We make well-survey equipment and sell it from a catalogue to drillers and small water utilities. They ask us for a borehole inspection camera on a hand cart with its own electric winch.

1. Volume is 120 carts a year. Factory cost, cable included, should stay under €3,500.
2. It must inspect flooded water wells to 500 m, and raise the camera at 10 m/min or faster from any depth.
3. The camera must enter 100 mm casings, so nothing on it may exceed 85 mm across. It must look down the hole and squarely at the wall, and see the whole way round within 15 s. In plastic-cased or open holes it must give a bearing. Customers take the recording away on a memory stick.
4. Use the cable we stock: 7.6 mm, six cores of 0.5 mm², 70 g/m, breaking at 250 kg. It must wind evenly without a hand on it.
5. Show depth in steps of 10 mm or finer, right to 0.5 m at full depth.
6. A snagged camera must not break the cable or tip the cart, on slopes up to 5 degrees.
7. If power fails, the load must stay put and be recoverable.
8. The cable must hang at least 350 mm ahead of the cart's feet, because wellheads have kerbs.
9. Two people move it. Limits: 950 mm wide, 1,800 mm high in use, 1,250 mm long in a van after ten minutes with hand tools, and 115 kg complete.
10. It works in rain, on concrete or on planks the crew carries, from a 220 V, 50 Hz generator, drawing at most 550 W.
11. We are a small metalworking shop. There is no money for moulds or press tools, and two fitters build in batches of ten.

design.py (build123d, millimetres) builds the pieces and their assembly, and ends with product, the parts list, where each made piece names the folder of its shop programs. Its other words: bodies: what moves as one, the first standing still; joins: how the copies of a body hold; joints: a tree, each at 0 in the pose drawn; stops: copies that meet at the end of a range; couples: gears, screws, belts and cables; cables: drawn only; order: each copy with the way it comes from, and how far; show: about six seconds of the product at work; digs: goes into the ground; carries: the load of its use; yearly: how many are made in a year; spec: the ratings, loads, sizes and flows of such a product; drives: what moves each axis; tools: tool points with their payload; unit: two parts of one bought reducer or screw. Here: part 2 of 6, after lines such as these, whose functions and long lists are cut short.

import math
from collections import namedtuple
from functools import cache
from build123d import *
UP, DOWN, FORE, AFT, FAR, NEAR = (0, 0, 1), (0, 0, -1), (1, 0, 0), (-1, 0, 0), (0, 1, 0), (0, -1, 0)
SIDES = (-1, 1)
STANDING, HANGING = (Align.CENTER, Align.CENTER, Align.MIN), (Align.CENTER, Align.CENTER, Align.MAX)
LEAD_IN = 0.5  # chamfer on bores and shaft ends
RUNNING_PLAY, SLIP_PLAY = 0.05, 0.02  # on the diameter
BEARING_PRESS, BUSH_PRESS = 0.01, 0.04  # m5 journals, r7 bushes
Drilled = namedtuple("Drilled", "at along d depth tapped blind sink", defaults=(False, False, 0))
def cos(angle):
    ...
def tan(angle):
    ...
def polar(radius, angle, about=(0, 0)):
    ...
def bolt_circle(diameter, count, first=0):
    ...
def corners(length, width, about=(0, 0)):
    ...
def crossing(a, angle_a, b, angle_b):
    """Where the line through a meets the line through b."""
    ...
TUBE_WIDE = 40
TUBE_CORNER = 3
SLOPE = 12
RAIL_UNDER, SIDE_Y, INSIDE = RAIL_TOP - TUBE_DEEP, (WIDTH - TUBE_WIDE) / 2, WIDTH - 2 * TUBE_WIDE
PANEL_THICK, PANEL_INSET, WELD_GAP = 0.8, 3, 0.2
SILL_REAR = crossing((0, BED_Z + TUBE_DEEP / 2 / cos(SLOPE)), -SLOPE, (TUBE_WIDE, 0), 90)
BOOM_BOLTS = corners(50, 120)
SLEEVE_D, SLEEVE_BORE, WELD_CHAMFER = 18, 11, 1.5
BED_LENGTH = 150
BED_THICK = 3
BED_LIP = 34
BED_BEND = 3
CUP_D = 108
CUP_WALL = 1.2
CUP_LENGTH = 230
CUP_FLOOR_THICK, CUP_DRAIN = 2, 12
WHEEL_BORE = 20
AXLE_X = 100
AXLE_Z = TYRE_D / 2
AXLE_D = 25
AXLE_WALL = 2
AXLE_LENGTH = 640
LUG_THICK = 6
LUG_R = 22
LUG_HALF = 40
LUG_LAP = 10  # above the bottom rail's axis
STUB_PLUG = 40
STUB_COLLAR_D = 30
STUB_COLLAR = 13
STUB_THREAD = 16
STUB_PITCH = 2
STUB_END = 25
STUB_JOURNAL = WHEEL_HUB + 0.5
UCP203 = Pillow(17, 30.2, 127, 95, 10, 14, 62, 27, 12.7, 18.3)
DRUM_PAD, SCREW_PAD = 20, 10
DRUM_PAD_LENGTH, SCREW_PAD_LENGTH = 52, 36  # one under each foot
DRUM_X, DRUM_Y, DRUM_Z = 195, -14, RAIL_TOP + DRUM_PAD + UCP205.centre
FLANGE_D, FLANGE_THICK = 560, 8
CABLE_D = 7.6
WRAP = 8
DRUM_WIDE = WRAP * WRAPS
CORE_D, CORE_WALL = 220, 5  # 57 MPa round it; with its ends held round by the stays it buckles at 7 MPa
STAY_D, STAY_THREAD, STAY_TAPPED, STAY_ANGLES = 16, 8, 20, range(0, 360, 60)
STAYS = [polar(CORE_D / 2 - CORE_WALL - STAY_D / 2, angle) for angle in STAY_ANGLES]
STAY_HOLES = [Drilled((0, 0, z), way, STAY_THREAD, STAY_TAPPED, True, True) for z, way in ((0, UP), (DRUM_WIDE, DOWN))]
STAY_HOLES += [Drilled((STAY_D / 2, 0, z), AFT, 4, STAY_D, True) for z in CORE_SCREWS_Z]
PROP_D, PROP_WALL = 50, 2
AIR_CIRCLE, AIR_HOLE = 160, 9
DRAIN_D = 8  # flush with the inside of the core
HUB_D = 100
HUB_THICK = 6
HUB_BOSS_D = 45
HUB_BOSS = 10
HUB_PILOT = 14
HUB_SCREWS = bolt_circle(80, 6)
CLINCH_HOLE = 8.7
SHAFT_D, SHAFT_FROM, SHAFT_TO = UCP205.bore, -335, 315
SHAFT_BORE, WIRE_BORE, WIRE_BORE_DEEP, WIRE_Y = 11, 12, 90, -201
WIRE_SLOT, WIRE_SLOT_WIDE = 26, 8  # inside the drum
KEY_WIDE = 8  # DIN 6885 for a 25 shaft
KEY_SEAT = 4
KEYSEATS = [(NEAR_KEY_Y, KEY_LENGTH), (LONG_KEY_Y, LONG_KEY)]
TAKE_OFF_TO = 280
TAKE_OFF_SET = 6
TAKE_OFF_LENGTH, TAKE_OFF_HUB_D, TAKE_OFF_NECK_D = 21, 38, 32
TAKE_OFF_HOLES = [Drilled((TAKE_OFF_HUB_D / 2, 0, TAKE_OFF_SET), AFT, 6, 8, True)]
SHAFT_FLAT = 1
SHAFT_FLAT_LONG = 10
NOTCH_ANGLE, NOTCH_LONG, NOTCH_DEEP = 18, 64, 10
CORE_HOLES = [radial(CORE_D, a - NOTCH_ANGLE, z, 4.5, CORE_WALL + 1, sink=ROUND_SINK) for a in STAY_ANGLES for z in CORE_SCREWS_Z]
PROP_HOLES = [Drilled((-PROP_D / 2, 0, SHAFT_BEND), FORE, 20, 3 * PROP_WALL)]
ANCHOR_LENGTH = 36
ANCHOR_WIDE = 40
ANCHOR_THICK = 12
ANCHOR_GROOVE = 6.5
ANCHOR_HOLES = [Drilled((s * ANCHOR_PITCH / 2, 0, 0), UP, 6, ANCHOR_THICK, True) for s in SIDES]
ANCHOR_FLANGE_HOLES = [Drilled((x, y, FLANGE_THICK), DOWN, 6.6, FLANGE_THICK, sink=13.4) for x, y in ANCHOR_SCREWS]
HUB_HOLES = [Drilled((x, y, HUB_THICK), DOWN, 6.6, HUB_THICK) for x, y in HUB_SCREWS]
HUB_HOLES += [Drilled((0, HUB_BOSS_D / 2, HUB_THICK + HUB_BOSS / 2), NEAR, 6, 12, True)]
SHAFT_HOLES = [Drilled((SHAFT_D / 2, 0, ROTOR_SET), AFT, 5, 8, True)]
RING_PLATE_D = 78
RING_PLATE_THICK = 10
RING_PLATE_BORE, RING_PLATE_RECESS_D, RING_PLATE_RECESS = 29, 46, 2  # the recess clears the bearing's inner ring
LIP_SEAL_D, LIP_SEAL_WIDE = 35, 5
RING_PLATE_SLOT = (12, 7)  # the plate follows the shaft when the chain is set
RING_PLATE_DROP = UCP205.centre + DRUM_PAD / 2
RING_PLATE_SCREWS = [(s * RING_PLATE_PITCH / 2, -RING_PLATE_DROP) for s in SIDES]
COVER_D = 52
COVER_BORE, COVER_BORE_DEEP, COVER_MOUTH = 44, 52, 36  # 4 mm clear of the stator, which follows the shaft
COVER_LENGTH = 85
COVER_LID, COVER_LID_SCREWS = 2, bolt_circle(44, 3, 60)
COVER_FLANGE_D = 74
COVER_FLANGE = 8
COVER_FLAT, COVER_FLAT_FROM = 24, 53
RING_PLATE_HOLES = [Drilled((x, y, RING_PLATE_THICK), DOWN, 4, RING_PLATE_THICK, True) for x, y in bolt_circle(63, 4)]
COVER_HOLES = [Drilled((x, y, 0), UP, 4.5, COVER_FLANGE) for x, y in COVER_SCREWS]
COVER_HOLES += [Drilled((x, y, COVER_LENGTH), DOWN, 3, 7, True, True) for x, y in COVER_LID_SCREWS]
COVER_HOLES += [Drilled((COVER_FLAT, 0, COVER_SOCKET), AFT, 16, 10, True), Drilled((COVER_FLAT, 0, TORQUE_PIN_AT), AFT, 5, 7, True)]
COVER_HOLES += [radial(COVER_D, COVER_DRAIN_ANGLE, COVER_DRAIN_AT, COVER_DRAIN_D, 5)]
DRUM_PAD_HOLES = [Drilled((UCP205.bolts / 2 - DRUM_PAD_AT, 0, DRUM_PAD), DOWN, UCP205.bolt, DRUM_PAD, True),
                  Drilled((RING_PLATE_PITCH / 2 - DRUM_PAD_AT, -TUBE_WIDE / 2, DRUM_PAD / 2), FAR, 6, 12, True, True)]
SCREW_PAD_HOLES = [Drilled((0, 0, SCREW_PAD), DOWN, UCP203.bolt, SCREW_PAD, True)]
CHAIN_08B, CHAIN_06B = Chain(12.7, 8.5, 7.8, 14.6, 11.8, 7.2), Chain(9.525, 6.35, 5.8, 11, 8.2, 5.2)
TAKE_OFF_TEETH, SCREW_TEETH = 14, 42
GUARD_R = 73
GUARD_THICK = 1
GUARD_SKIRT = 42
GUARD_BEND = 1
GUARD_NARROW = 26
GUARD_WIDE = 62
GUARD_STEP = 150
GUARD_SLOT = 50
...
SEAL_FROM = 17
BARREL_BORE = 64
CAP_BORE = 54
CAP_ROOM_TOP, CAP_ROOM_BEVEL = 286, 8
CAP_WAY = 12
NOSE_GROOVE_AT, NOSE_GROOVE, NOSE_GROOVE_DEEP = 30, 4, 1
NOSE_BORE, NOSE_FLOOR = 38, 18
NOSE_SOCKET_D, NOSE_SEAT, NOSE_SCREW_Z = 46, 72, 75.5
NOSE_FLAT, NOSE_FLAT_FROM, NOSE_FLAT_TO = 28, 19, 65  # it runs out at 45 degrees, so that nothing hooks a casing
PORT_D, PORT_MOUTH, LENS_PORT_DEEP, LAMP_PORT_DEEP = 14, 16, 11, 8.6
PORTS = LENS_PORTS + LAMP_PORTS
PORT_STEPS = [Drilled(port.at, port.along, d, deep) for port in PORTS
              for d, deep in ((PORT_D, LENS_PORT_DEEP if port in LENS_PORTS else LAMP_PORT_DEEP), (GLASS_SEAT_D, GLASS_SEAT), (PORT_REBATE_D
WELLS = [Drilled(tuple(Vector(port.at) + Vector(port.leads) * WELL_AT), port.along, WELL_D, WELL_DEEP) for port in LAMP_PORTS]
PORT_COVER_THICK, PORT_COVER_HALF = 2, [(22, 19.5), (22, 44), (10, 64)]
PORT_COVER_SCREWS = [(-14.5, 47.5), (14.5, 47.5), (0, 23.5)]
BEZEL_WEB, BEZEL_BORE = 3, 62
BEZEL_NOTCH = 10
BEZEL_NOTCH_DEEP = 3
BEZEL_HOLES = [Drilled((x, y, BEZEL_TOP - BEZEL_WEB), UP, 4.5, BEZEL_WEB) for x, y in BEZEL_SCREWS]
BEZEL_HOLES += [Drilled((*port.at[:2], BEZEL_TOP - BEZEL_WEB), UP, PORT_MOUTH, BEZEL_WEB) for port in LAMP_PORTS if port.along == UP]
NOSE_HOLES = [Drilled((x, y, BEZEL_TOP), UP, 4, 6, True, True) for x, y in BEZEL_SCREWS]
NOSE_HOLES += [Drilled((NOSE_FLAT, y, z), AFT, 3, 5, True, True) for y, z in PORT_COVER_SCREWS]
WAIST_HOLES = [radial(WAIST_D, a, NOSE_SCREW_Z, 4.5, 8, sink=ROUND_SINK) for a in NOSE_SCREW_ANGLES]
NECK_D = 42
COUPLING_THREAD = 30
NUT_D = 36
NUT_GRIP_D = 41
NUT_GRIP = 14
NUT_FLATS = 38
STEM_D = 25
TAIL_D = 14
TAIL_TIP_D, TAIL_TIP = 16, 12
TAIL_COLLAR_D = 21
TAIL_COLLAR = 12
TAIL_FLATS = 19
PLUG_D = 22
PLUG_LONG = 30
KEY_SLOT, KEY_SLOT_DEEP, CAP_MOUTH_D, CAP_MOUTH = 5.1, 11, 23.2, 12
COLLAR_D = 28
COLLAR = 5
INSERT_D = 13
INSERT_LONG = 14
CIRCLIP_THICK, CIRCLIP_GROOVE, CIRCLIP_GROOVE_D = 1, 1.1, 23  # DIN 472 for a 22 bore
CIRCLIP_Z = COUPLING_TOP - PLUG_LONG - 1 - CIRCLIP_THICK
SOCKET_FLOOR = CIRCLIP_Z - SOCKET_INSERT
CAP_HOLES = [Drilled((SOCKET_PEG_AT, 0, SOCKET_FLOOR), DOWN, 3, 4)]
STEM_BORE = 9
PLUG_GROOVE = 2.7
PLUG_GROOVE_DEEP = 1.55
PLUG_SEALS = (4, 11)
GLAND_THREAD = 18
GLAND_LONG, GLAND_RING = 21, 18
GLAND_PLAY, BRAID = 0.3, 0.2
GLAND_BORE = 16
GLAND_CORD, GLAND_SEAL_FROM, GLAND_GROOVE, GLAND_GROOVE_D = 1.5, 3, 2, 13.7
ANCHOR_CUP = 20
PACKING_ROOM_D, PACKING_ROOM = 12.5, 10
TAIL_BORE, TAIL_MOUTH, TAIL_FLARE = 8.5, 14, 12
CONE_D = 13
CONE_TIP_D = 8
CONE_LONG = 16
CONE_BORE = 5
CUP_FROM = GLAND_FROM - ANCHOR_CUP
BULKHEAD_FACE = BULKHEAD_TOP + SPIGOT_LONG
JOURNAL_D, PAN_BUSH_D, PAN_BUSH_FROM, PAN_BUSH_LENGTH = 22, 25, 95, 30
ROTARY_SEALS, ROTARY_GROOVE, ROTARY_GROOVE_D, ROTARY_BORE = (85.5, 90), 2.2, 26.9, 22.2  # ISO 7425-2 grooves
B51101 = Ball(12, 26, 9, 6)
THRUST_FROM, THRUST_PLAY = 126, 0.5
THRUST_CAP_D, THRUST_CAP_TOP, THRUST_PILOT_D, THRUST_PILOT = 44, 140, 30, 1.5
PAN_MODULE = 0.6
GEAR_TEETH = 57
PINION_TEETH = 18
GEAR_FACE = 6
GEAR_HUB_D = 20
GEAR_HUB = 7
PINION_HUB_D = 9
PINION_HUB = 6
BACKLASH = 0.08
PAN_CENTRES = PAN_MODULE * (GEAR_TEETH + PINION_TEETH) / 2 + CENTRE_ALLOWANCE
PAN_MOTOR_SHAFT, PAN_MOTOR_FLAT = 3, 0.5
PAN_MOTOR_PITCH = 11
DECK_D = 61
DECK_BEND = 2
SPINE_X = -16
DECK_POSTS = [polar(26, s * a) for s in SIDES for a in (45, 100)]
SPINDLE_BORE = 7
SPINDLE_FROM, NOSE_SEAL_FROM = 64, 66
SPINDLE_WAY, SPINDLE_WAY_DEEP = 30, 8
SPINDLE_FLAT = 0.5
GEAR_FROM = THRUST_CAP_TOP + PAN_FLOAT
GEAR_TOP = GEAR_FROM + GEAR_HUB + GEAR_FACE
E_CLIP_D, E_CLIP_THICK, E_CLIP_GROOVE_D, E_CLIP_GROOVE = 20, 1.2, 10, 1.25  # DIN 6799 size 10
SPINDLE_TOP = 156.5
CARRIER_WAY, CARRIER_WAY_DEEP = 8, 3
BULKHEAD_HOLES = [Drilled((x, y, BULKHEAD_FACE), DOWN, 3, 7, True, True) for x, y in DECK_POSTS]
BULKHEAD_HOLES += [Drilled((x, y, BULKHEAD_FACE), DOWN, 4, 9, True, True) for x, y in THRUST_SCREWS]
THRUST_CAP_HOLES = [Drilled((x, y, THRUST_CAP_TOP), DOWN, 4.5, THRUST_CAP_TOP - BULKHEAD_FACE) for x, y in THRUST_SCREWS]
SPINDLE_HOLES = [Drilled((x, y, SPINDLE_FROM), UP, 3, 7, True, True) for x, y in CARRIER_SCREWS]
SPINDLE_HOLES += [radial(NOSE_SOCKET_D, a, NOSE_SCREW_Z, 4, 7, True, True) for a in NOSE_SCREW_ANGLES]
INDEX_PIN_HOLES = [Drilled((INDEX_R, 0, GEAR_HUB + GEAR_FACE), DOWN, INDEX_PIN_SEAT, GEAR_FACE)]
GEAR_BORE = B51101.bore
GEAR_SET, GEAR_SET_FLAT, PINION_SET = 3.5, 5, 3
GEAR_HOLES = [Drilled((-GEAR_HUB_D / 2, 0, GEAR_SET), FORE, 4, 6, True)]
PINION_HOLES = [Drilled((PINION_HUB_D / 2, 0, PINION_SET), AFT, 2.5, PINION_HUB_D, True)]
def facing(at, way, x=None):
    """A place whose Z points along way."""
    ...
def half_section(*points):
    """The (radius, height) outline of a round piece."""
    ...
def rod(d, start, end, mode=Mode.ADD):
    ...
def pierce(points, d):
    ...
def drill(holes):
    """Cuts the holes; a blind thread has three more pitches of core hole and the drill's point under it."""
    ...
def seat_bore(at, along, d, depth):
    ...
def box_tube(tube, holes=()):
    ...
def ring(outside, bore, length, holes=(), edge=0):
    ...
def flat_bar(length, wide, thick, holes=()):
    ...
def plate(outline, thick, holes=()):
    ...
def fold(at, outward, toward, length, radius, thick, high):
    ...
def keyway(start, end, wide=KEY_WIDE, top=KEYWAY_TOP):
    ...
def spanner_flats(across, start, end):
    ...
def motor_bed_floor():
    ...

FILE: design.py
def make_motor_bed():
    with BuildPart() as part:
        extrude(motor_bed_floor(), BED_THICK)
        for s in SIDES:
            fold((s * (BED_LENGTH / 2 - BED_BEND - BED_THICK), 0, 0), (s, 0, 0), UP, INSIDE - 2 * WELD_GAP, BED_BEND, BED_THICK, BED_LIP)
    return part.part


def make_probe_cup():
    return ring(CUP_D, CUP_D - 2 * CUP_WALL, CUP_LENGTH)


def make_cup_floor():
    return ring(CUP_D - CUP_WALL, CUP_DRAIN, CUP_FLOOR_THICK)


def make_axle_lug():
    """Lies against the inner side of the bottom rail."""
    rail = (SILL_REAR[0] - AXLE_X, SILL_REAR[1] - AXLE_Z + LUG_LAP)
    rear, front = [crossing(rail, -SLOPE, (s * LUG_HALF, 0), 90) for s in SIDES]
    with BuildSketch() as outline:
        Circle(LUG_R)
        Polygon(tangent(front, LUG_R, -1), front, rear, tangent(rear, LUG_R, 1), align=None)
        pierce([(0, 0)], AXLE_D + 2 * WELD_GAP)
    return plate(outline.sketch, LUG_THICK)


def tangent(point, radius, side):
    """Where a line from the point touches a circle about the origin."""
    return polar(radius, math.degrees(math.atan2(point[1], point[0]) + side * math.acos(radius / math.hypot(*point))))


def make_axle_tube():
    return ring(AXLE_D, AXLE_D - 2 * AXLE_WALL, AXLE_LENGTH)


def make_stub_axle():
    plug, collar, journal, thread = AXLE_D / 2 - AXLE_WALL - WELD_GAP, STUB_COLLAR_D / 2, (WHEEL_BORE - RUNNING_PLAY) / 2, STUB_THREAD / 2
    shoulder, root = STUB_COLLAR + STUB_JOURNAL, thread - 0.75 * STUB_PITCH
    end = shoulder + STUB_END
    with BuildPart() as part:
        revolve(half_section((0, -STUB_PLUG), (plug - 1, -STUB_PLUG), (plug, 1 - STUB_PLUG), (plug, 0), (collar, 0), (collar, STUB_COLLAR),
                             (journal, STUB_COLLAR), (journal, shoulder - LEAD_IN), (journal - LEAD_IN, shoulder), (root, shoulder),
                             (root, shoulder + RELIEF), (thread, shoulder + RELIEF), (thread, end - thread + root), (root, end), (0, end)), Axis.Z)
    return part.part


def make_drum_pad():
    return flat_bar(DRUM_PAD_LENGTH, TUBE_WIDE, DRUM_PAD, DRUM_PAD_HOLES)


def make_screw_pad():
    return flat_bar(SCREW_PAD_LENGTH, TUBE_WIDE, SCREW_PAD, SCREW_PAD_HOLES)


def make_guard_pad():
    return flat_bar(GUARD_PAD_LENGTH, GUARD_PAD_WIDE, GUARD_PAD_THICK, GUARD_PAD_HOLES)


def make_rod_lug():
    with BuildSketch() as outline:
        with Locations((ROD_LUG_LENGTH / 2 - ROD_LUG_EDGE, 0)):
            RectangleRounded(ROD_LUG_LENGTH, ROD_LUG_WIDE, TUBE_CORNER)
    return plate(outline.sketch, ROD_LUG_THICK, ROD_LUG_HOLES)


def make_handle_socket():
    bore, plug, outside = SOCKET_BORE / 2, SOCKET_PLUG_D / 2, SOCKET_D / 2
    with BuildPart() as part:
        revolve(half_section((bore, -SOCKET_PLUG), (plug - LEAD_IN, -SOCKET_PLUG), (plug, LEAD_IN - SOCKET_PLUG), (plug, 0), (outside, 0),
                             (outside, SOCKET_HIGH - 1), (outside - 1, SOCKET_HIGH), (bore + 1, SOCKET_HIGH), (bore, SOCKET_HIGH - 1)), Axis.Z)
        drill(SOCKET_HOLES)
    return part.part


def make_knob_boss():
    return ring(KNOB_BOSS_D, 8, KNOB_BOSS)


# ================================================================ drum
def flange_outline():
    with BuildSketch() as outline:
        Circle(FLANGE_D / 2)
        pierce([(0, 0)], HUB_BOSS_D + 0.4)
        pierce(HUB_SCREWS, CLINCH_HOLE)
        pierce(bolt_circle(AIR_CIRCLE, 6, 30), AIR_HOLE)
        pierce(STAYS, STAY_THREAD + 1)
    return outline.sketch


def make_drum_flange():
    with BuildSketch() as outline:
        add(flange_outline())
        pierce(bolt_circle(CORE_D - 2 * CORE_WALL - DRAIN_D, len(STAYS), 30), DRAIN_D)
    return plate(outline.sketch, FLANGE_THICK)


def make_anchor_flange():
    return plate(flange_outline(), FLANGE_THICK, ANCHOR_FLANGE_HOLES)


def core_blank():
    return ring(CORE_D, CORE_D - 2 * CORE_WALL, DRUM_WIDE)


def make_drum_core():
    """The edge on which the cable dives into the notch is filed to a ramp; it is drawn square"""
    with BuildPart() as part:
        add(core_blank())
        with BuildSketch(Plane.YZ):
            SlotOverall(NOTCH_LONG, 2 * NOTCH_DEEP)
        extrude(amount=CORE_D, mode=Mode.SUBTRACT)
        drill(CORE_HOLES)
    return part.part


def make_drum_stay():
    """Stays, prop and core are sawn against one stop, so that the flanges bear on them all."""
    return stepped((STAY_D, 0, DRUM_WIDE), holes=STAY_HOLES)


def make_drum_prop():
    """Keeps the flanges from dishing about the stays."""
    return ring(PROP_D, PROP_D - 2 * PROP_WALL, DRUM_WIDE, PROP_HOLES)


def make_drum_hub():
    bore, boss, end = SHAFT_D / 2, HUB_BOSS_D / 2, HUB_THICK + HUB_BOSS
    with BuildPart() as part:
        revolve(half_section((bore, LEAD_IN - HUB_PILOT), (bore + LEAD_IN, -HUB_PILOT), (boss - 1, -HUB_PILOT), (boss, 1 - HUB_PILOT), (boss, 0),
                             (HUB_D / 2, 0), (HUB_D / 2, HUB_THICK - 1), (HUB_D / 2 - 1, HUB_THICK), (boss, HUB_THICK), (boss, end - 1),
                             (boss - 1, end), (bore, end)), Axis.Z)
        keyway(-HUB_PILOT, end)
        drill(HUB_HOLES)
    return part.part


def make_drum_shaft():
    r, mouth, bore, length = SHAFT_D / 2, WIRE_BORE / 2, SHAFT_BORE / 2, SHAFT_TO - SHAFT_FROM
    with BuildPart() as part:
        revolve(half_section((mouth, 0), (r - 1, 0), (r, 2), (r, length - 1), (r - 1, length), (bore, length), (bore, WIRE_BORE_DEEP + (mouth - bore) / tan(70)),
                             (mouth, WIRE_BORE_DEEP)), Axis.Z)
        with BuildSketch(Plane.YZ.offset(r - KEY_SEAT)):
            for y, key_length in KEYSEATS:
                with Locations((0, y - SHAFT_FROM)):
                    SlotOverall(key_length, KEY_WIDE, rotation=90)
        extrude(amount=KEY_SEAT, mode=Mode.SUBTRACT)
        with BuildSketch(Plane.YZ), Locations((0, WIRE_Y - SHAFT_FROM)):
            SlotOverall(WIRE_SLOT, WIRE_SLOT_WIDE, rotation=90)
        extrude(amount=-r, mode=Mode.SUBTRACT)
        with Locations((r, 0, TAKE_OFF_TO - TAKE_OFF_SET - SHAFT_FROM)):
            Box(2 * SHAFT_FLAT, SHAFT_D, SHAFT_FLAT_LONG, mode=Mode.SUBTRACT)
        drill(SHAFT_HOLES)
    return part.part


def make_cable_anchor():
    with BuildPart() as part:
        Box(ANCHOR_LENGTH, ANCHOR_WIDE, ANCHOR_THICK, align=STANDING)
        Box(WRAP, ANCHOR_WIDE, ANCHOR_GROOVE, align=STANDING, mode=Mode.SUBTRACT)  # shallower than the cable, so that it squeezes
        drill(ANCHOR_HOLES)
    return part.part


def slip_ring_plate_blank():
    with BuildSketch() as outline:
        Circle(RING_PLATE_D / 2)
        Rectangle(RING_PLATE_D, RING_PLATE_DROP + DRUM_PAD / 2 - 1, align=(Align.CENTER, Align.MAX))
        fillet(outline.vertices().group_by(Axis.Y)[0], TUBE_CORNER)
        pierce([(0, 0)], RING_PLATE_BORE)
    return plate(outline.sketch, RING_PLATE_THICK)


def make_slip_ring_plate():
    """Its lip seal shuts the slip ring's room toward the drum; the cover is bedded on it in sealant."""
    with BuildPart() as part:
        add(slip_ring_plate_blank())
        with BuildSketch(), Locations(*RING_PLATE_SCREWS):
            SlotOverall(*RING_PLATE_SLOT)
        extrude(amount=RING_PLATE_THICK, mode=Mode.SUBTRACT)
        rod(RING_PLATE_RECESS_D, 0, RING_PLATE_RECESS, Mode.SUBTRACT)
        drill([seat_bore((0, 0, RING_PLATE_RECESS), UP, LIP_SEAL_D, LIP_SEAL_WIDE), *RING_PLATE_HOLES])
    return part.part


def make_slip_ring_cover():
    bore, mouth, outside, flange = COVER_BORE / 2, COVER_MOUTH / 2, COVER_D / 2, COVER_FLANGE_D / 2
    with BuildPart() as part:
        revolve(half_section((bore + 1, 0), (flange, 0), (flange, COVER_FLANGE - 1), (flange - 1, COVER_FLANGE), (outside, COVER_FLANGE),
                             (outside, COVER_LENGTH - LEAD_IN), (outside - LEAD_IN, COVER_LENGTH), (mouth, COVER_LENGTH), (mouth, COVER_BORE_DEEP),
                             (bore, COVER_BORE_DEEP), (bore, 1)), Axis.Z)
        with Locations((COVER_FLAT, 0, COVER_FLAT_FROM)):  # the socket and the torque pin seal on this flat
            Box(COVER_D, COVER_D, COVER_LENGTH, align=(Align.MIN, Align.CENTER, Align.MIN), mode=Mode.SUBTRACT)
        drill(COVER_HOLES)
    return part.part


def make_slip_ring_lid():
    """Bedded in sealant."""
    with BuildSketch() as outline:
        Circle(COVER_D / 2)
        split(bisect_by=Plane.YZ.offset(COVER_FLAT), keep=Keep.BOTTOM)
        pierce(COVER_LID_SCREWS, 3.4)
    return plate(outline.sketch, COVER_LID)


def guard_face():
    with BuildSketch() as outline:
        with Locations((0, (GUARD_R - GUARD_SKIRT) / 2)):
            Rectangle(GUARD_SPAN + 2 * GUARD_R, GUARD_R + GUARD_SKIRT)
        fillet(outline.vertices().group_by(Axis.Y)[-1], GUARD_R)
        Rectangle(GUARD_PAD_LENGTH, GUARD_DROP - GUARD_BEND - GUARD_THICK, align=(Align.CENTER, Align.MAX))
        with Locations((-GUARD_SPAN / 2, -GUARD_SKIRT), (GUARD_SPAN / 2, SCREW_Z - DRUM_Z - GUARD_SKIRT)):
            SlotCenterToCenter(2 * GUARD_SKIRT, GUARD_SLOT, rotation=90, mode=Mode.SUBTRACT)
    return outline.sketch


def make_guard_plate():
    with BuildPart() as part:
        extrude(guard_face(), GUARD_THICK)
        fold((0, GUARD_BEND + GUARD_THICK - GUARD_DROP, GUARD_THICK), NEAR, DOWN, GUARD_PAD_LENGTH, GUARD_BEND, GUARD_THICK, GUARD_TAB)
        drill(Drilled((s * GUARD_PITCH / 2, -GUARD_DROP, GUARD_Y + GUARD_THICK - SIDE_Y), FAR, 7, GUARD_THICK) for s in SIDES)
    return part.part


def make_guard_band():
    with BuildPart() as part:
        with BuildSketch():
            for r, mode in ((GUARD_R + GUARD_THICK, Mode.ADD), (GUARD_R, Mode.SUBTRACT)):
                with Locations((0, -GUARD_SKIRT)):
                    RectangleRounded(GUARD_SPAN + 2 * r, 2 * (r + GUARD_SKIRT), r, mode=mode)
            split(bisect_by=Plane((0, -GUARD_SKIRT, 0), z_dir=FAR))
        extrude(amount=GUARD_WIDE)
        with Locations((GUARD_STEP - GUARD_SPAN / 2, 0, GUARD_NARROW)):
            Box(GUARD_SPAN, 4 * GUARD_R, GUARD_WIDE, align=(Align.MIN, Align.CENTER, Align.MIN), mode=Mode.SUBTRACT)
    return part.part


# ================================================================ level-wind
def take_off_blank():
    tips = 2 * tip_radius(CHAIN_06B, TAKE_OFF_TEETH)
    return stepped((TAKE_OFF_HUB_D, 0, 2 * TAKE_OFF_SET), (TAKE_OFF_NECK_D, 0, TAKE_OFF_LENGTH), (tips, TAKE_OFF_LENGTH - CHAIN_06B.tooth, TAKE_OFF_LENGTH),
                   bore=SHAFT_D + SLIP_PLAY)


def make_take_off_sprocket():
    """For ISO 606 chain 06B-1; stock sprockets with so few teeth don't take this bore."""
    with BuildPart() as part:
        rod(TAKE_OFF_HUB_D, 0, 2 * TAKE_OFF_SET)
        rod(TAKE_OFF_NECK_D, 0, TAKE_OFF_LENGTH)
        extrude(sprocket_outline(CHAIN_06B, TAKE_OFF_TEETH, TAKE_OFF_LENGTH), -CHAIN_06B.tooth)
        Hole((SHAFT_D + SLIP_PLAY) / 2)
        drill(TAKE_OFF_HOLES)
    return part.part


def screw_blank():
    journal, body = (UCP203.bore - SLIP_PLAY) / 2, SCREW_D / 2
    with BuildPart() as part:
        revolve(half_section((0, -SCREW_HALF), (journal - 1, -SCREW_HALF), (journal, 1 - SCREW_HALF), (journal, SCREW_NEAR), (body - LEAD_IN, SCREW_NEAR),
                             (body, SCREW_NEAR + LEAD_IN), (body, SCREW_FAR - LEAD_IN), (body - LEAD_IN, SCREW_FAR), (journal, SCREW_FAR),
                             (journal, SCREW_HALF - 1), (journal - 1, SCREW_HALF), (0, SCREW_HALF)), Axis.Z)
        with Locations((0, journal, SCREW_FAR + LIMITER_SET)):
            Box(SCREW_D, 2 * SHAFT_FLAT, SHAFT_FLAT_LONG, mode=Mode.SUBTRACT)
    return part.part


@cache
def make_diamond_screw():
    """A right-hand and a left-hand groove that run into each other at both ends. There the land's point is cut back, so that the pawl can swing round."""
    root, over, half = SCREW_D / 2 - GROOVE_DEEP, SCREW_D / 2 + 1, GROOVE_WIDE / 2
    section = half_section((root, -half), (over, -half), (over, half), (root, half)).face()
    with BuildPart() as part:
        add(screw_blank())
        for left in (False, True):
            turn = Solid.sweep(section, Edge.make_helix(SCREW_LEAD, SCREW_LEAD, SCREW_D / 2, lefthand=left), is_frenet=True)
            for first in (0, 1):
                with Locations(*[(0, 0, GROOVE_FROM + k * SCREW_LEAD) for k in range(first, SCREW_TURNS, 2)]):
                    add(turn, rotation=(0, 0, 90), mode=Mode.SUBTRACT, clean=False)
        with Locations(*[(0, RETURN_FLOOR, z) for z in RETURNS]):
            add(flat_bar(SCREW_D, RETURN_WIDE, GROOVE_WIDE), rotation=(-90, 0, 0), mode=Mode.SUBTRACT, clean=False)
    return part.part


def make_guide_rod():
    """Ground under size, since its bushes close when they are pressed in."""
    with BuildPart() as part:
        Cylinder((ROD_D - RUNNING_PLAY) / 2, ROD_LENGTH, rotation=(0, 90, 0))
        chamfer(part.edges().filter_by(GeomType.CIRCLE), 1)
        with Locations(*[(x, 0, z) for x, z in corners(ROD_LENGTH, ROD_D)]):
            Box(2 * ROD_FLAT_LONG, ROD_D, 2 * ROD_FLAT, mode=Mode.SUBTRACT)
        drill(ROD_HOLES)
    return part.part


def carriage_outline():
    with BuildSketch() as outline:
        with Locations((BLOCK_FRONT / 2, (BLOCK_TOP - BLOCK_BOTTOM) / 2)):
            Rectangle(BLOCK_FRONT, BLOCK_TOP + BLOCK_BOTTOM)
        Rectangle(2 * BLOCK_BACK, 2 * BLOCK_BACK)
        fillet(outline.vertices(), BLOCK_CORNER)
    return outline.sketch


def make_carriage_block():
    with BuildPart() as part:
        extrude(carriage_outline(), BLOCK_WIDE / 2, both=True)
        drill(seat_bore((*at, s * BLOCK_WIDE / 2), (0, 0, -s), d, BLOCK_WIDE / 2) for at, d in BUSH_SEATS for s in SIDES)
        drill([seat_bore((BLOCK_FRONT, 0, 0), AFT, PAWL_D, BLOCK_FRONT)])
        drill(BLOCK_NEAR_HOLES + BLOCK_FAR_HOLES + BLOCK_FRONT_HOLES + BLOCK_BACK_HOLES)
    return part.part


def make_rod_sleeve():
    """Stands out of the block on its far side, and carries a bush at each end."""
    return ring(ROD_SLEEVE_D + BUSH_PRESS, ROD_BUSH_D, ROD_SLEEVE_LENGTH, edge=LEAD_IN)


def blade_outline():
    with BuildSketch() as outline:
        with BuildLine():
            for s in SIDES:
                ThreePointArc((-s * BLADE_LONG / 2, s * BLADE_TIP / 2), (0, s * BLADE_THICK / 2), (s * BLADE_LONG / 2, s * BLADE_TIP / 2))
                Line((s * BLADE_LONG / 2, s * BLADE_TIP / 2), (s * BLADE_LONG / 2, -s * BLADE_TIP / 2))
        make_face()
    return outline.sketch


def pawl_blank():
    with BuildPart() as part:
        rod(PAWL_D - RUNNING_PLAY, BLADE_FROM, PAWL_TO)
        chamfer(part.edges().sort_by(Axis.Z)[-1], LEAD_IN)
    return part.part


def make_pawl():
    """Its origin lies on the screw's axis. The crescent blade is long enough to bridge the crossings."""
    with BuildPart() as part:
        add(pawl_blank())
        split(bisect_by=Plane.XY.offset(PAWL_FROM))
        extrude(Pos(0, 0, BLADE_FROM) * blade_outline(), PAWL_FROM - BLADE_FROM, dir=UP)
        Cylinder(BLADE_R, PAWL_D, rotation=(90, 0, 0), mode=Mode.SUBTRACT)
    return part.part


def make_pawl_cap():
    with BuildSketch() as outline:
        RectangleRounded(CAP_LENGTH, CAP_WIDE, 6)
        pierce([(s * CAP_PITCH / 2, 0) for s in SIDES], 4.5)
    return plate(outline.sketch, CAP_THICK)


def make_wiper_plate():
    with BuildSketch() as outline:
        RectangleRounded(WIPER_SIDE, WIPER_SIDE, 6)
        pierce([(0, 0)], SCREW_BUSH_BORE)
        pierce(WIPER_SCREWS, 4.5)
    return plate(outline.sketch, WIPER_THICK)


def make_roller_plate():
    half = [(BLOCK_FRONT / 2, HEAD_STEM), (BLOCK_FRONT / 2, HEAD_ARM_UNDER), (HEAD_ARM, HEAD_ARM_UNDER), (HEAD_ARM, HEAD_ARM_TOP),
            (HEAD_CROWN, HEAD_ARM_TOP), (HEAD_CROWN, HEAD_CROWN_TOP)]
    with BuildSketch() as outline:
        Polygon(*half, *[(-x, y) for x, y in reversed(half)], align=None)
        fillet(outline.vertices().filter_by(lambda v: v.Y < 0), TUBE_CORNER)
        fillet(outline.vertices().group_by(Axis.Y)[-1], HEAD_CROWN - ROLLER_SPREAD)
    return plate(outline.sketch, HEAD_THICK, HEAD_HOLES)


def make_roller_bridge():
    return flat_bar(BRIDGE_LENGTH, BRIDGE_WIDE, BRIDGE_THICK, BRIDGE_HOLES)


def make_guide_roller():
    with BuildPart() as part:
        Cylinder(ROLLER_D / 2, ROLLER_PIN - ROLLER_PLAY)
        chamfer(part.edges().filter_by(GeomType.CIRCLE), 1)
        Hole(ROLLER_BORE / 2)
        Torus(ROLLER_PITCH_R, CABLE_GROOVE, mode=Mode.SUBTRACT)
    return part.part


def make_side_roller():
    with BuildPart() as part:
        Cylinder(SIDE_ROLLER_D / 2, SIDE_ROLLER_PIN - ROLLER_PLAY)
        chamfer(part.edges().filter_by(GeomType.CIRCLE), 2)
        Hole(SIDE_ROLLER_BORE / 2)
    return part.part

# ================================================================ boom
def make_boom_foot():
    """The boom is one welded crank; for transport it comes off at these four bolts."""
    with BuildSketch() as outline:
        RectangleRounded(BOOM_FOOT_HIGH, BOOM_FOOT_WIDE, 6)
        Rectangle(BOOM_FOOT_TONGUE, TONGUE_WIDE, align=(Align.MIN, Align.CENTER))
        pierce(BOOM_BOLTS, SLEEVE_BORE)
        pierce([(0, 0)], SLEEVE_BORE)  # vents the tubes for welding
    return plate(outline.sketch, BOOM_FOOT_THICK)


def make_boom_post():
    return box_tube(BOOM_POST)


def make_boom_arm():
    return box_tube(BOOM_ARM)


def make_fork_web():
    return flat_bar(FORK_UNDER + FORK_OVER, FORK_GAP, FORK_WEB_THICK)


def fork_cheek(near):
    """About the sheave's axis. The keeper drops into the near ear's slot; the far cheek is slotted for the encoder's shaft."""
    back = ARM_REACH - SHEAVE_AT[0]
    low, high = (back, -FORK_UNDER - SHEAVE_AT[1]), (back, FORK_OVER - SHEAVE_AT[1])
    with BuildSketch() as outline:
        Circle(CHEEK_R)
        Polygon(high, low, tangent(low, CHEEK_R, 1), (0, high[1]), align=None)
        with Locations(polar(KEEPER_R / 2, KEEPER_ANGLE)):
            SlotCenterToCenter(KEEPER_R, 2 * EAR_R, rotation=KEEPER_ANGLE)
        fillet(outline.vertices().filter_by(lambda v: abs(math.hypot(v.X, v.Y) - CHEEK_R) < 0.01 and v.Y > -CHEEK_R / 2), 12)
        pierce(bolt_circle(HOUSING_CIRCLE, 3, HOUSING_FIRST), 5.5)
        if near:
            with Locations(polar(KEEPER_R + EAR_R, KEEPER_ANGLE)):
                SlotCenterToCenter(2 * EAR_R, KEEPER_D + 0.5, rotation=KEEPER_ANGLE, mode=Mode.SUBTRACT)
        else:
            pierce([polar(KEEPER_R, KEEPER_ANGLE)], KEEPER_THREAD + 0.5)
            with Locations((CHEEK_R / 2, 0)):
                SlotCenterToCenter(CHEEK_R, CHEEK_SLOT, mode=Mode.SUBTRACT)
    return plate(outline.sketch, CHEEK_THICK)


def make_near_cheek():
    return fork_cheek(near=True)


def make_far_cheek():
    return fork_cheek(near=False)


def make_sheave():
    """One turn measures 350 mm of cable. The V keeps the cable in when it comes from a flange, 22 degrees aslant."""
    rim, side, recess, hub, bore = SHEAVE_D / 2, SHEAVE_WIDE / 2, SHEAVE_RECESS_D / 2, SHEAVE_HUB / 2, SHEAVE_BORE / 2
    half = [(rim, SHEAVE_VEE), (rim, side - 1), (rim - 1, side), (recess, side), (recess, hub), (bore, hub)]
    with BuildPart() as part:
        revolve(half_section((SHEAVE_THROAT / 2, 0), *half, *[(r, -z) for r, z in reversed(half)]), Axis.Z)
        Torus(SHEAVE_R - CABLE_D / 2 + CABLE_GROOVE, CABLE_GROOVE, mode=Mode.SUBTRACT)
        keyway(-hub, hub, SHEAVE_KEY, SHEAVE_KEYWAY_TOP)
    return part.part


def make_sheave_shaft():
    seat, journal, tail, end = (SHEAVE_BORE + 0.08) / 2, (B6001.bore + BEARING_PRESS) / 2, ENCODER_SHAFT / 2, SHEAVE_SHOULDER + B6001.wide + 1
    shoulder = SHEAVE_SHOULDER - 0.15
    with BuildPart() as part:
        revolve(half_section((0, -end), (journal - LEAD_IN, -end), (journal, LEAD_IN - end), (journal, -shoulder), (seat - LEAD_IN, -shoulder),
                             (seat, LEAD_IN - shoulder), (seat, shoulder - LEAD_IN), (seat - LEAD_IN, shoulder), (journal, shoulder),
                             (journal, end - LEAD_IN), (journal - LEAD_IN, end), (tail, end), (tail, SHEAVE_TAIL - LEAD_IN),
                             (tail - LEAD_IN, SHEAVE_TAIL), (0, SHEAVE_TAIL)), Axis.Z)
        add(make_sheave_key(), mode=Mode.SUBTRACT)
    return part.part


def make_bearing_housing():
    seat, lip, outside, floor = (B6001.outside - 2 * BEARING_PRESS) / 2, HOUSING_LIP_D / 2, HOUSING_D / 2, HOUSING_THICK - B6001.wide
    with BuildPart() as part:
        revolve(half_section((lip, 0), (outside - 1, 0), (outside, 1), (outside, HOUSING_THICK - 1), (outside - 1, HOUSING_THICK),
                             (seat + LEAD_IN, HOUSING_THICK), (seat, HOUSING_THICK - LEAD_IN), (seat, floor), (lip, floor)), Axis.Z)
        drill(HOUSING_HOLES)
    return part.part


def make_encoder_bell():
    bore, outside, pilot, floor = BELL_BORE / 2, BELL_D / 2, ENCODER_PILOT / 2, BELL_LENGTH - BELL_WALL
    with BuildPart() as part:
        revolve(half_section((bore, 0), (HOUSING_D / 2, 0), (HOUSING_D / 2, BELL_WALL), (outside, BELL_WALL), (outside, BELL_LENGTH - 1),
                             (outside - 1, BELL_LENGTH), (pilot + LEAD_IN, BELL_LENGTH), (pilot, BELL_LENGTH - LEAD_IN), (pilot, floor), (bore, floor)), Axis.Z)
        drill(BELL_HOLES)
    return part.part


# ================================================================ handle and shelf
def on_handle(along):
    """A point on the upright's axis, past its bend."""
    return polar(along, 90 + HANDLE_BEND, polar(HANDLE_BEND_R, HANDLE_BEND, (-HANDLE_BEND_R, HANDLE_STRAIGHT)))


def make_upright():
    with BuildPart() as part:
        with BuildLine(Plane.XZ) as path:
            Line((0, 0), (0, HANDLE_STRAIGHT))
            CenterArc((-HANDLE_BEND_R, HANDLE_STRAIGHT), HANDLE_BEND_R, 0, HANDLE_BEND)
            Line(on_handle(0), on_handle(HANDLE_END))
        with BuildSketch():
            Circle(HANDLE_D / 2)
            Circle(HANDLE_D / 2 - HANDLE_WALL, mode=Mode.SUBTRACT)
        sweep(path=path.wire())
        drill(UPRIGHT_HOLES)
    return part.part


def make_crossbar():
    with BuildPart() as part:
        with BuildSketch(Plane.YZ):
            Circle(BAR_D / 2)
            Circle(BAR_D / 2 - BAR_WALL, mode=Mode.SUBTRACT)
        extrude(amount=BAR_LENGTH / 2, both=True)
        with Locations(*[cope.at[:2] for cope in BAR_COPES]):
            Cylinder(HANDLE_D / 2, 2 * BAR_D, rotation=(0, 0, 90), mode=Mode.SUBTRACT)
    return part.part


def make_shelf_strip():
    with BuildSketch() as outline:
        Rectangle(STRIP_LENGTH, STRIP_WIDE, align=(Align.MIN, Align.CENTER))
        fillet(outline.vertices(), TUBE_CORNER)
        pierce([(STRIP_FIRST + STRIP_PITCH * k, 0) for k in range(STRIP_HOLES)], STRIP_HOLE_D)
    return plate(outline.sketch, STRIP_THICK)


def make_shelf_hanger():
    return flat_bar(HANGER_HIGH, HANGER_WIDE, HANGER_THICK, HANGER_HOLES)


def make_shelf_arm():
    return box_tube(SHELF_ARM)


def make_shelf():
    length, wide = SHELF_LENGTH - SHELF_BEND - SHELF_THICK, SHELF_WIDE - 2 * (SHELF_BEND + SHELF_THICK)
    with BuildPart() as part:
        with BuildSketch(), Locations((length / 2, 0)):
            Rectangle(length, wide)
            RectangleRounded(*SHELF_WINDOW, mode=Mode.SUBTRACT)  # rain drains from under the case
        extrude(amount=-SHELF_THICK)
        fold((length, 0, 0), FORE, DOWN, wide - 2 * SHELF_BEND, SHELF_BEND, SHELF_THICK, SHELF_LIP)
        for s in SIDES:
            fold((length / 2, s * wide / 2, 0), (0, s, 0), DOWN, length - 2 * SHELF_BEND, SHELF_BEND, SHELF_THICK, SHELF_LIP)
        drill(SHELF_HOLES)
    return part.part


# ================================================================ control case
def make_case_angle():
    """Bedded on the case in sealant; its screws have sealing washers inside."""
    with BuildPart() as part:
        for wide, high in ((ANGLE_SIDE, ANGLE_THICK), (ANGLE_THICK, ANGLE_SIDE)):
            Box(ANGLE_LENGTH, wide, high, align=(Align.CENTER, Align.MIN, Align.MIN))
        drill(ANGLE_HOLES)
    return part.part


def make_control_panel():
    with BuildSketch() as outline:
        RectangleRounded(FACE_LENGTH, FACE_WIDE, FACE_CORNER)
        pierce(FACE_SCREWS, 5)
        pierce(SMALL_FITTINGS, 16.3)
        pierce(LARGE_FITTINGS, 20.3)
        pierce([KEYBOARD_AT], KEYBOARD_LEAD)
        pierce([PANEL_EARTH_AT], 4.5)
        pierce(INLET_SCREWS, 3.4)
        with Locations(INLET_AT):
            RectangleRounded(*INLET_CUT, 1, mode=Mode.SUBTRACT)
    return plate(outline.sketch, FACE_THICK)


def make_screen_panel():
    with BuildSketch() as outline:
        RectangleRounded(FACE_LENGTH, FACE_WIDE, FACE_CORNER)
        pierce(FACE_SCREWS, 5)
        pierce([LID_GROMMET_AT], GROMMET_HOLE)
        with Locations(SCREEN_AT):
            RectangleRounded(SCREEN_HIGH, SCREEN_WIDE, 2, mode=Mode.SUBTRACT)
            pierce(MONITOR_STUDS, 3)
    return plate(outline.sketch, FACE_THICK)


def make_screen_window():
    """Bonded behind the panel's cut-out; the monitor's frame backs it."""
    with BuildSketch() as outline:
        RectangleRounded(*MONITOR_FACE, 3)
    return plate(outline.sketch, WINDOW_THICK)


def module_screws(module, about=(0, 0)):
    return [(about[0] + s * module.screw[0], about[1] + s * module.screw[1]) for s in SIDES]


MODULE_SCREWS = [p for m in (MOTOR_DRIVE, RECORDER, SUPPLY_12V, SUPPLY_48V, CONTACTOR) for p in module_screws(m, m.at)]


def make_electronics_tray():
    with BuildSketch() as outline:
        RectangleRounded(TRAY_LENGTH, TRAY_WIDE, 8)
        pierce(TRAY_SCREWS, 5)
        pierce([EARTH_AT], 4.5)
        pierce(MODULE_SCREWS, 3.4)
        with Locations(CONTROL_BOARD_AT):
            pierce(CONTROL_BOARD_SCREWS, STANDOFF_D)
    return plate(outline.sketch, FACE_THICK)


def make_control_board():
    with BuildSketch() as outline:
        Rectangle(*CONTROL_BOARD)
        pierce(CONTROL_BOARD_SCREWS, 3.2)
    return plate(outline.sketch, BOARD_THICK)


# ================================================================ probe
def spigot(shoulder, way):
    """Male half of a shell joint, from its shoulder to its end: relief, M68 x 1.5, O-ring groove."""
    thread, root, land = JOINT_THREAD / 2, JOINT_THREAD / 2 - 1.1, (SEAL_BORE - RUNNING_PLAY) / 2
    steps = [(root, 0), (root, RELIEF), (thread, RELIEF), (thread, JOINT_THREAD_LONG - thread + land), (land, JOINT_THREAD_LONG),
             *groove(land, SEAL_BORE / 2 - SEAL_DEEP, SEAL_FROM, SEAL_GROOVE), (land, SPIGOT_LONG - LEAD_IN), (land - LEAD_IN, SPIGOT_LONG)]
    return [(r, shoulder + way * z) for r, z in steps]


def socket(mouth, way):
    """Female half of a shell joint, from its mouth to its floor: thread, relief, lead-in for the O-ring, seal bore."""
    thread, bore, relief_end = JOINT_THREAD / 2, SEAL_BORE / 2, JOINT_THREAD_LONG + 1
    steps = [(thread, 0), (thread, relief_end - RELIEF), (thread + 0.2, relief_end - RELIEF), (thread + 0.2, relief_end), (thread - FINE_PITCH / 2, relief_end),
             (bore, relief_end + 2), (bore, SOCKET_DEEP)]
    return [(r, mouth + way * z) for r, z in steps]


def groove(face, root, start, wide):
    """A square groove in an outline that runs along a round face."""
    return [(face, start), (root, start), (root, start + wide), (face, start + wide)]


def shell(start, end, d=PROBE_D):
    return [(d / 2 - LEAD_IN, start), (d / 2, start + LEAD_IN), (d / 2, end - LEAD_IN), (d / 2 - LEAD_IN, end)]


def make_bezel():
    """The probe lands on its crown; its web keeps the five lower glasses in."""
    r, inside, mouth, crown = PROBE_D / 2, BEZEL_BORE / 2, PORT_MOUTH / 2, BEZEL_TOP - BEZEL_WEB
    with BuildPart() as part:
        revolve(half_section((inside + 2, 0), (r - LEAD_IN, 0), (r, LEAD_IN), (r, BEZEL_TOP), (mouth, BEZEL_TOP), (mouth, crown), (inside, crown)), Axis.Z)
        for angle in (0, 90):
            Box(2 * PROBE_D, BEZEL_NOTCH, 2 * BEZEL_NOTCH_DEEP, rotation=(0, 0, angle), mode=Mode.SUBTRACT)
        drill(BEZEL_HOLES)
    return part.part


def nose_blank():
    r, waist, mouth, bore = PROBE_D / 2, WAIST_D / 2, NOSE_SOCKET_D / 2, NOSE_BORE / 2
    with BuildPart() as part:
        revolve(half_section((0, BEZEL_TOP), *shell(BEZEL_TOP, NOSE_TOP)[:2], *groove(r, r - NOSE_GROOVE_DEEP, NOSE_GROOVE_AT, NOSE_GROOVE), (r, NOSE_SHOULDER),
                             (waist, NOSE_SHOULDER + r - waist), *shell(BEZEL_TOP, NOSE_TOP, WAIST_D)[2:], (mouth + LEAD_IN, NOSE_TOP), (mouth, NOSE_TOP - LEAD_IN),
                             (mouth, NOSE_SEAT), (bore + 0.6, NOSE_SEAT), (bore, NOSE_SEAT - 2), (bore, NOSE_FLOOR), (0, NOSE_FLOOR)), Axis.Z)
    return part.part


def make_nose():
    rise = PROBE_D / 2 - NOSE_FLAT + 1
    with BuildPart() as part:
        add(nose_blank())
        with BuildSketch(Plane.XZ):
            Polygon((NOSE_FLAT, NOSE_FLAT_FROM), (NOSE_FLAT + rise, NOSE_FLAT_FROM - rise), (NOSE_FLAT + rise, NOSE_FLAT_TO + rise), (NOSE_FLAT, NOSE_FLAT_TO), align=None)
        extrude(amount=PROBE_D / 2, both=True, mode=Mode.SUBTRACT)
        drill(PORT_STEPS + WELLS + NOSE_HOLES + WAIST_HOLES)
    return part.part


def make_port_cover():
    """Keeps the three side glasses in, and stays inside the probe's diameter."""
    with BuildSketch() as outline:
        Polygon(*PORT_COVER_HALF, *[(-y, z) for y, z in reversed(PORT_COVER_HALF)], align=None)
        fillet(outline.vertices(), 4)
        pierce([port.at[1:] for port in PORTS if port.along == AFT], PORT_MOUTH)
        pierce(PORT_COVER_SCREWS, 3.4)
    return plate(outline.sketch, PORT_COVER_THICK)


def make_bulkhead():
    pilot, seat, bore, seat_top = THRUST_PILOT_D / 2, PAN_BUSH_D / 2, ROTARY_BORE / 2, PAN_BUSH_FROM + PAN_BUSH_LENGTH
    seals = [point for z in ROTARY_SEALS for point in groove(bore, ROTARY_GROOVE_D / 2, z, ROTARY_GROOVE)]
    with BuildPart() as part:
        revolve(half_section((bore, BULKHEAD_FROM + LEAD_IN), (bore + LEAD_IN, BULKHEAD_FROM), (WAIST_D / 2, BULKHEAD_FROM), (PROBE_D / 2, BULKHEAD_SHOULDER),
                             *shell(BULKHEAD_FROM, BULKHEAD_TOP)[2:], *spigot(BULKHEAD_TOP, 1), (pilot, BULKHEAD_FACE), (pilot, seat_top), (seat + LEAD_IN, seat_top),
                             (seat, seat_top - LEAD_IN), (seat, PAN_BUSH_FROM), (bore, PAN_BUSH_FROM), *reversed(seals)), Axis.Z)
        drill(BULKHEAD_HOLES)
    return part.part


def make_thrust_cap():
    pocket, pilot, bore = (B51101.outside + THRUST_PLAY) / 2, (THRUST_PILOT_D - RUNNING_PLAY) / 2, B51101.bore / 2 + THRUST_PLAY
    start, roof = BULKHEAD_FACE - THRUST_PILOT, THRUST_FROM + B51101.wide
    with BuildPart() as part:
        revolve(half_section((pocket, start), (pilot - LEAD_IN, start), (pilot, start + LEAD_IN), (pilot, BULKHEAD_FACE),
                             *shell(BULKHEAD_FACE, THRUST_CAP_TOP, THRUST_CAP_D), (bore, THRUST_CAP_TOP), (bore, roof), (pocket, roof)), Axis.Z)
        drill(THRUST_CAP_HOLES)
    return part.part


def make_barrel():
    """Its band above the shallow groove is knurled."""
    skin, band = shell(BULKHEAD_TOP, BARREL_TOP), groove(PROBE_D / 2, PROBE_D / 2 - KNURL_GROOVE_DEEP, KNURL_FROM - KNURL_GROOVE, KNURL_GROOVE)
    with BuildPart() as part:
        revolve(half_section((BARREL_BORE / 2, BULKHEAD_TOP + SOCKET_DEEP), *reversed(socket(BULKHEAD_TOP, 1)), *skin[:2], *band, *skin[2:],
                             *socket(BARREL_TOP, -1), (BARREL_BORE / 2, BARREL_TOP - SOCKET_DEEP)), Axis.Z)
    return part.part


def make_probe_cap():
    """Its neck is knurled."""
    neck, thread, plug, mouth, room = NECK_D / 2, COUPLING_THREAD / 2, PLUG_D / 2, CAP_MOUTH_D / 2, CAP_BORE / 2
    with BuildPart() as part:
        revolve(half_section((room, BARREL_TOP - SPIGOT_LONG), *reversed(spigot(BARREL_TOP, -1)), *shell(BARREL_TOP, CAP_TOP)[:2], (PROBE_D / 2, CAP_TOP),
                             (neck, CONE_TOP), (neck, NECK_TOP - 1), (neck - 1, NECK_TOP), (thread - 1.1, NECK_TOP), (thread - 1.1, NECK_TOP + RELIEF),
                             (thread, NECK_TOP + RELIEF), (thread, COUPLING_TOP - 1), (thread - 1, COUPLING_TOP), (mouth, COUPLING_TOP),
                             (mouth, COUPLING_TOP - CAP_MOUTH), (plug, COUPLING_TOP - CAP_MOUTH - 2), *reversed(groove(plug, CIRCLIP_GROOVE_D / 2, CIRCLIP_Z, CIRCLIP_GROOVE)),
                             (plug, SOCKET_FLOOR), (CAP_WAY / 2, SOCKET_FLOOR), (CAP_WAY / 2, CAP_ROOM_TOP), (room - CAP_ROOM_BEVEL, CAP_ROOM_TOP),
                             (room, CAP_ROOM_TOP - CAP_ROOM_BEVEL)), Axis.Z)
        keyway(COUPLING_TOP - KEY_SLOT_DEEP, COUPLING_TOP, KEY_SLOT, neck)
        drill(CAP_HOLES)
        for hole in CAP_HOLES:
            with Locations(facing(hole.at, hole.along) * Pos(0, 0, hole.depth)):
                Cone(hole.d / 2, 0, hole.d / 2 / tan(59), align=STANDING, mode=Mode.SUBTRACT)
    return part.part


def make_coupling_nut():
    thread, lip, waist, grip, start, seat = COUPLING_THREAD / 2, STEM_D / 2 + 0.15, NUT_D / 2, NUT_GRIP_D / 2, NECK_TOP + 2, COUPLING_TOP + COLLAR
    with BuildPart() as part:
        revolve(half_section((thread, start), (waist - LEAD_IN, start), (waist, start + LEAD_IN), (waist, NUT_TOP - NUT_GRIP - 3), (grip, NUT_TOP - NUT_GRIP),
                             (grip, NUT_TOP - 1), (grip - 1, NUT_TOP), (lip, NUT_TOP), (lip, seat), (thread + 0.2, seat), (thread + 0.2, seat - RELIEF),
                             (thread, seat - RELIEF)), Axis.Z)
        spanner_flats(NUT_FLATS, start, NUT_TOP)
    return part.part


def make_cable_head():
    """The plug's insert is potted in it on a jig, in line with the key."""
    start, land, stem = COUPLING_TOP - PLUG_LONG, (PLUG_D - RUNNING_PLAY) / 2, STEM_D / 2
    grooves = [point for at in PLUG_SEALS for point in groove(land, PLUG_D / 2 - PLUG_GROOVE_DEEP, start + at, PLUG_GROOVE)]
    thread_end, core, floor = STEM_TOP - GLAND_LONG - RELIEF, (GLAND_THREAD - FINE_PITCH) / 2, CUP_FROM - GLAND_PLAY
    with BuildPart() as part:
        revolve(half_section((INSERT_D / 2, start), (land - LEAD_IN, start), (land, start + LEAD_IN), *grooves, (land, COUPLING_TOP), (COLLAR_D / 2, COUPLING_TOP),
                             (COLLAR_D / 2, COUPLING_TOP + COLLAR), (stem, COUPLING_TOP + COLLAR), (stem, STEM_TOP - 1), (stem - 1, STEM_TOP),
                             (GLAND_THREAD / 2, STEM_TOP), (GLAND_THREAD / 2, thread_end), (core, thread_end), (core, thread_end - RELIEF),
                             (GLAND_BORE / 2, thread_end - RELIEF - 1), (GLAND_BORE / 2, floor), (STEM_BORE / 2, floor),
                             (STEM_BORE / 2, start + INSERT_LONG), (INSERT_D / 2, start + INSERT_LONG)), Axis.Z)
        add(make_cable_head_key(), mode=Mode.SUBTRACT)
    return part.part


def make_cable_tail():
    """Its mouth is flared, so that the cable bends over no edge."""
    start, thread, collar, tail, top = STEM_TOP - GLAND_LONG, GLAND_THREAD / 2, TAIL_COLLAR_D / 2, TAIL_D / 2, STEM_TOP + TAIL_COLLAR
    tip, bore = TAIL_TIP_D / 2, TAIL_BORE / 2
    with BuildPart() as part:
        revolve(half_section((bore, start), (thread - 1, start), (thread, start + 1), (thread, STEM_TOP - RELIEF), (thread - 1.1, STEM_TOP - RELIEF),
                             (thread - 1.1, STEM_TOP), (collar, STEM_TOP), (collar, top - 3), (tail, top), (tail, TAIL_TOP - TAIL_TIP - 3), (tip, TAIL_TOP - TAIL_TIP),
                             (tip, TAIL_TOP - LEAD_IN), (tip - LEAD_IN, TAIL_TOP), (TAIL_MOUTH / 2, TAIL_TOP), (bore + 1, TAIL_TOP - 3),
                             (bore, TAIL_TOP - TAIL_FLARE)), Axis.Z)
        spanner_flats(TAIL_FLATS, STEM_TOP, top)
    return part.part


def make_gland_ring():
    """Carries both seals of the cable, and passes its pull from the anchor cup to the tail, metal on metal."""
    r, root, room, floor, seal_to = (GLAND_BORE - RUNNING_PLAY) / 2, GLAND_GROOVE_D / 2, PACKING_ROOM_D / 2, GLAND_RING - PACKING_ROOM, GLAND_SEAL_FROM + GLAND_GROOVE
    with BuildPart() as part:
        revolve(half_section((CONE_TIP_D / 2, 0), (r, 0), (r, GLAND_SEAL_FROM), (root, GLAND_SEAL_FROM), (root, seal_to), (r, seal_to), (r, GLAND_RING),
                             (room + LEAD_IN, GLAND_RING), (room, GLAND_RING - 1.5), (room, floor), (CONE_TIP_D / 2, floor)), Axis.Z)
    return part.part


def make_anchor_cup():
    r = (GLAND_BORE - GLAND_PLAY) / 2
    with BuildPart() as part:
        revolve(half_section((CONE_D / 2, 0), (r - LEAD_IN, 0), (r, LEAD_IN), (r, ANCHOR_CUP), (CONE_TIP_D / 2, ANCHOR_CUP), (CONE_TIP_D / 2, CONE_LONG)), Axis.Z)
    return part.part


def make_anchor_cone():
    """Wedges the cable's aramid braid in the cup; the cores pass through it, and all is potted in epoxy."""
    with BuildPart() as part:
        revolve(half_section((CONE_BORE / 2, 0), (CONE_D / 2 - BRAID, 0), (CONE_TIP_D / 2 - BRAID, CONE_LONG), (CONE_BORE / 2, CONE_LONG)), Axis.Z)
    return part.part


def spindle_blank():
    bore, top = SPINDLE_BORE / 2, (B51101.bore - SLIP_PLAY) / 2
    land, collar, journal = ((d - RUNNING_PLAY) / 2 for d in (NOSE_BORE, NOSE_SOCKET_D, JOURNAL_D))
    with BuildPart() as part:
        revolve(half_section((bore, SPINDLE_FROM), (land - LEAD_IN, SPINDLE_FROM), (land, SPINDLE_FROM + LEAD_IN),
                             *groove(land, NOSE_BORE / 2 - SEAL_DEEP, NOSE_SEAL_FROM, SEAL_GROOVE), (land, NOSE_SEAT), (collar, NOSE_SEAT), (collar, NOSE_TOP),
                             (journal + 1, NOSE_TOP), (journal, NOSE_TOP + 1), (journal, THRUST_FROM - 3), (journal - 0.8, THRUST_FROM), (top, THRUST_FROM),
                             *groove(top, E_CLIP_GROOVE_D / 2, GEAR_TOP, E_CLIP_GROOVE), (top, SPINDLE_TOP - LEAD_IN), (top - LEAD_IN, SPINDLE_TOP),
                             (bore, SPINDLE_TOP)), Axis.Z)
    return part.part


def make_pan_spindle():
    """Its foot plugs the nose; the long taper above the journal opens the rotary seals."""
    with BuildPart() as part:
        add(spindle_blank())
        with BuildSketch(Plane.XY.offset(SPINDLE_FROM)):
            SlotOverall(SPINDLE_WAY, CARRIER_WAY)
        extrude(amount=SPINDLE_WAY_DEEP, mode=Mode.SUBTRACT)
        with Locations((-B51101.bore / 2, 0, GEAR_FROM + GEAR_SET)):
            Box(2 * SPINDLE_FLAT, B51101.bore, GEAR_SET_FLAT, mode=Mode.SUBTRACT)
        drill(SPINDLE_HOLES)
    return part.part


def involute_wheel(teeth, z):
    pitch = PAN_MODULE * teeth / 2
    base, root, tip = pitch * cos(20), pitch - 1.25 * PAN_MODULE, pitch + PAN_MODULE

    def half_tooth(r):
        roll = math.acos(min(base / r, 1))
        return 90 / teeth + math.degrees(tan(20) - math.radians(20) - math.tan(roll) + roll - BACKLASH / 2 / pitch)

    start = max(base, root)
    radii = [start, (start + tip) / 2, tip]
    with BuildSketch(Plane.XY.offset(z)) as outline:
        with BuildLine(mode=Mode.PRIVATE) as tooth:
            for s in SIDES:
                ThreePointArc(*[polar(r, s * half_tooth(r)) for r in radii])
                if root < base:
                    Line(*[polar(r, s * half_tooth(base)) for r in (root, base)])
            CenterArc((0, 0), tip, -half_tooth(tip), 2 * half_tooth(tip))
            CenterArc((0, 0), root, half_tooth(start), 360 / teeth - 2 * half_tooth(start))
        make_face([edge.rotate(Axis.Z, 360 * k / teeth) for k in range(teeth) for edge in tooth.edges()])
    return outline.sketch


def pan_gear_blank():
    return stepped((GEAR_HUB_D, 0, GEAR_HUB), (PAN_MODULE * (GEAR_TEETH + 2), GEAR_HUB, GEAR_HUB + GEAR_FACE), bore=GEAR_BORE)


def make_pan_gear():
    with BuildPart() as part:
        add(pan_gear_blank())
        split(bisect_by=Plane.XY.offset(GEAR_HUB), keep=Keep.BOTTOM)
        extrude(involute_wheel(GEAR_TEETH, GEAR_HUB), GEAR_FACE, dir=UP)
        Hole(GEAR_BORE / 2)
        drill(GEAR_HOLES + INDEX_PIN_HOLES)
    return part.part


def pan_pinion_blank():
    return stepped((PINION_HUB_D, 0, PINION_HUB), (PAN_MODULE * (PINION_TEETH + 2), PINION_HUB, PINION_HUB + GEAR_FACE + 1), bore=PAN_MOTOR_SHAFT)


def make_pan_pinion():
    with BuildPart() as part:
        add(pan_pinion_blank())
        split(bisect_by=Plane.XY.offset(PINION_HUB), keep=Keep.BOTTOM)
        extrude(involute_wheel(PINION_TEETH, PINION_HUB), GEAR_FACE + 1, dir=UP)
        Hole(PAN_MOTOR_SHAFT / 2)
        drill(PINION_HOLES)
    return part.part


def deck_floor():
    with BuildSketch() as outline:
        Circle(DECK_D / 2)
        split(bisect_by=Plane.YZ.offset(SPINE_X + DECK_BEND))
        pierce([(0, 0)], GEAR_BORE + 1)
        pierce(DECK_POSTS, 3.4)
        pierce([(PAN_CENTRES, s * PAN_MOTOR_PITCH / 2) for s in SIDES], 2.2)
    return outline.sketch
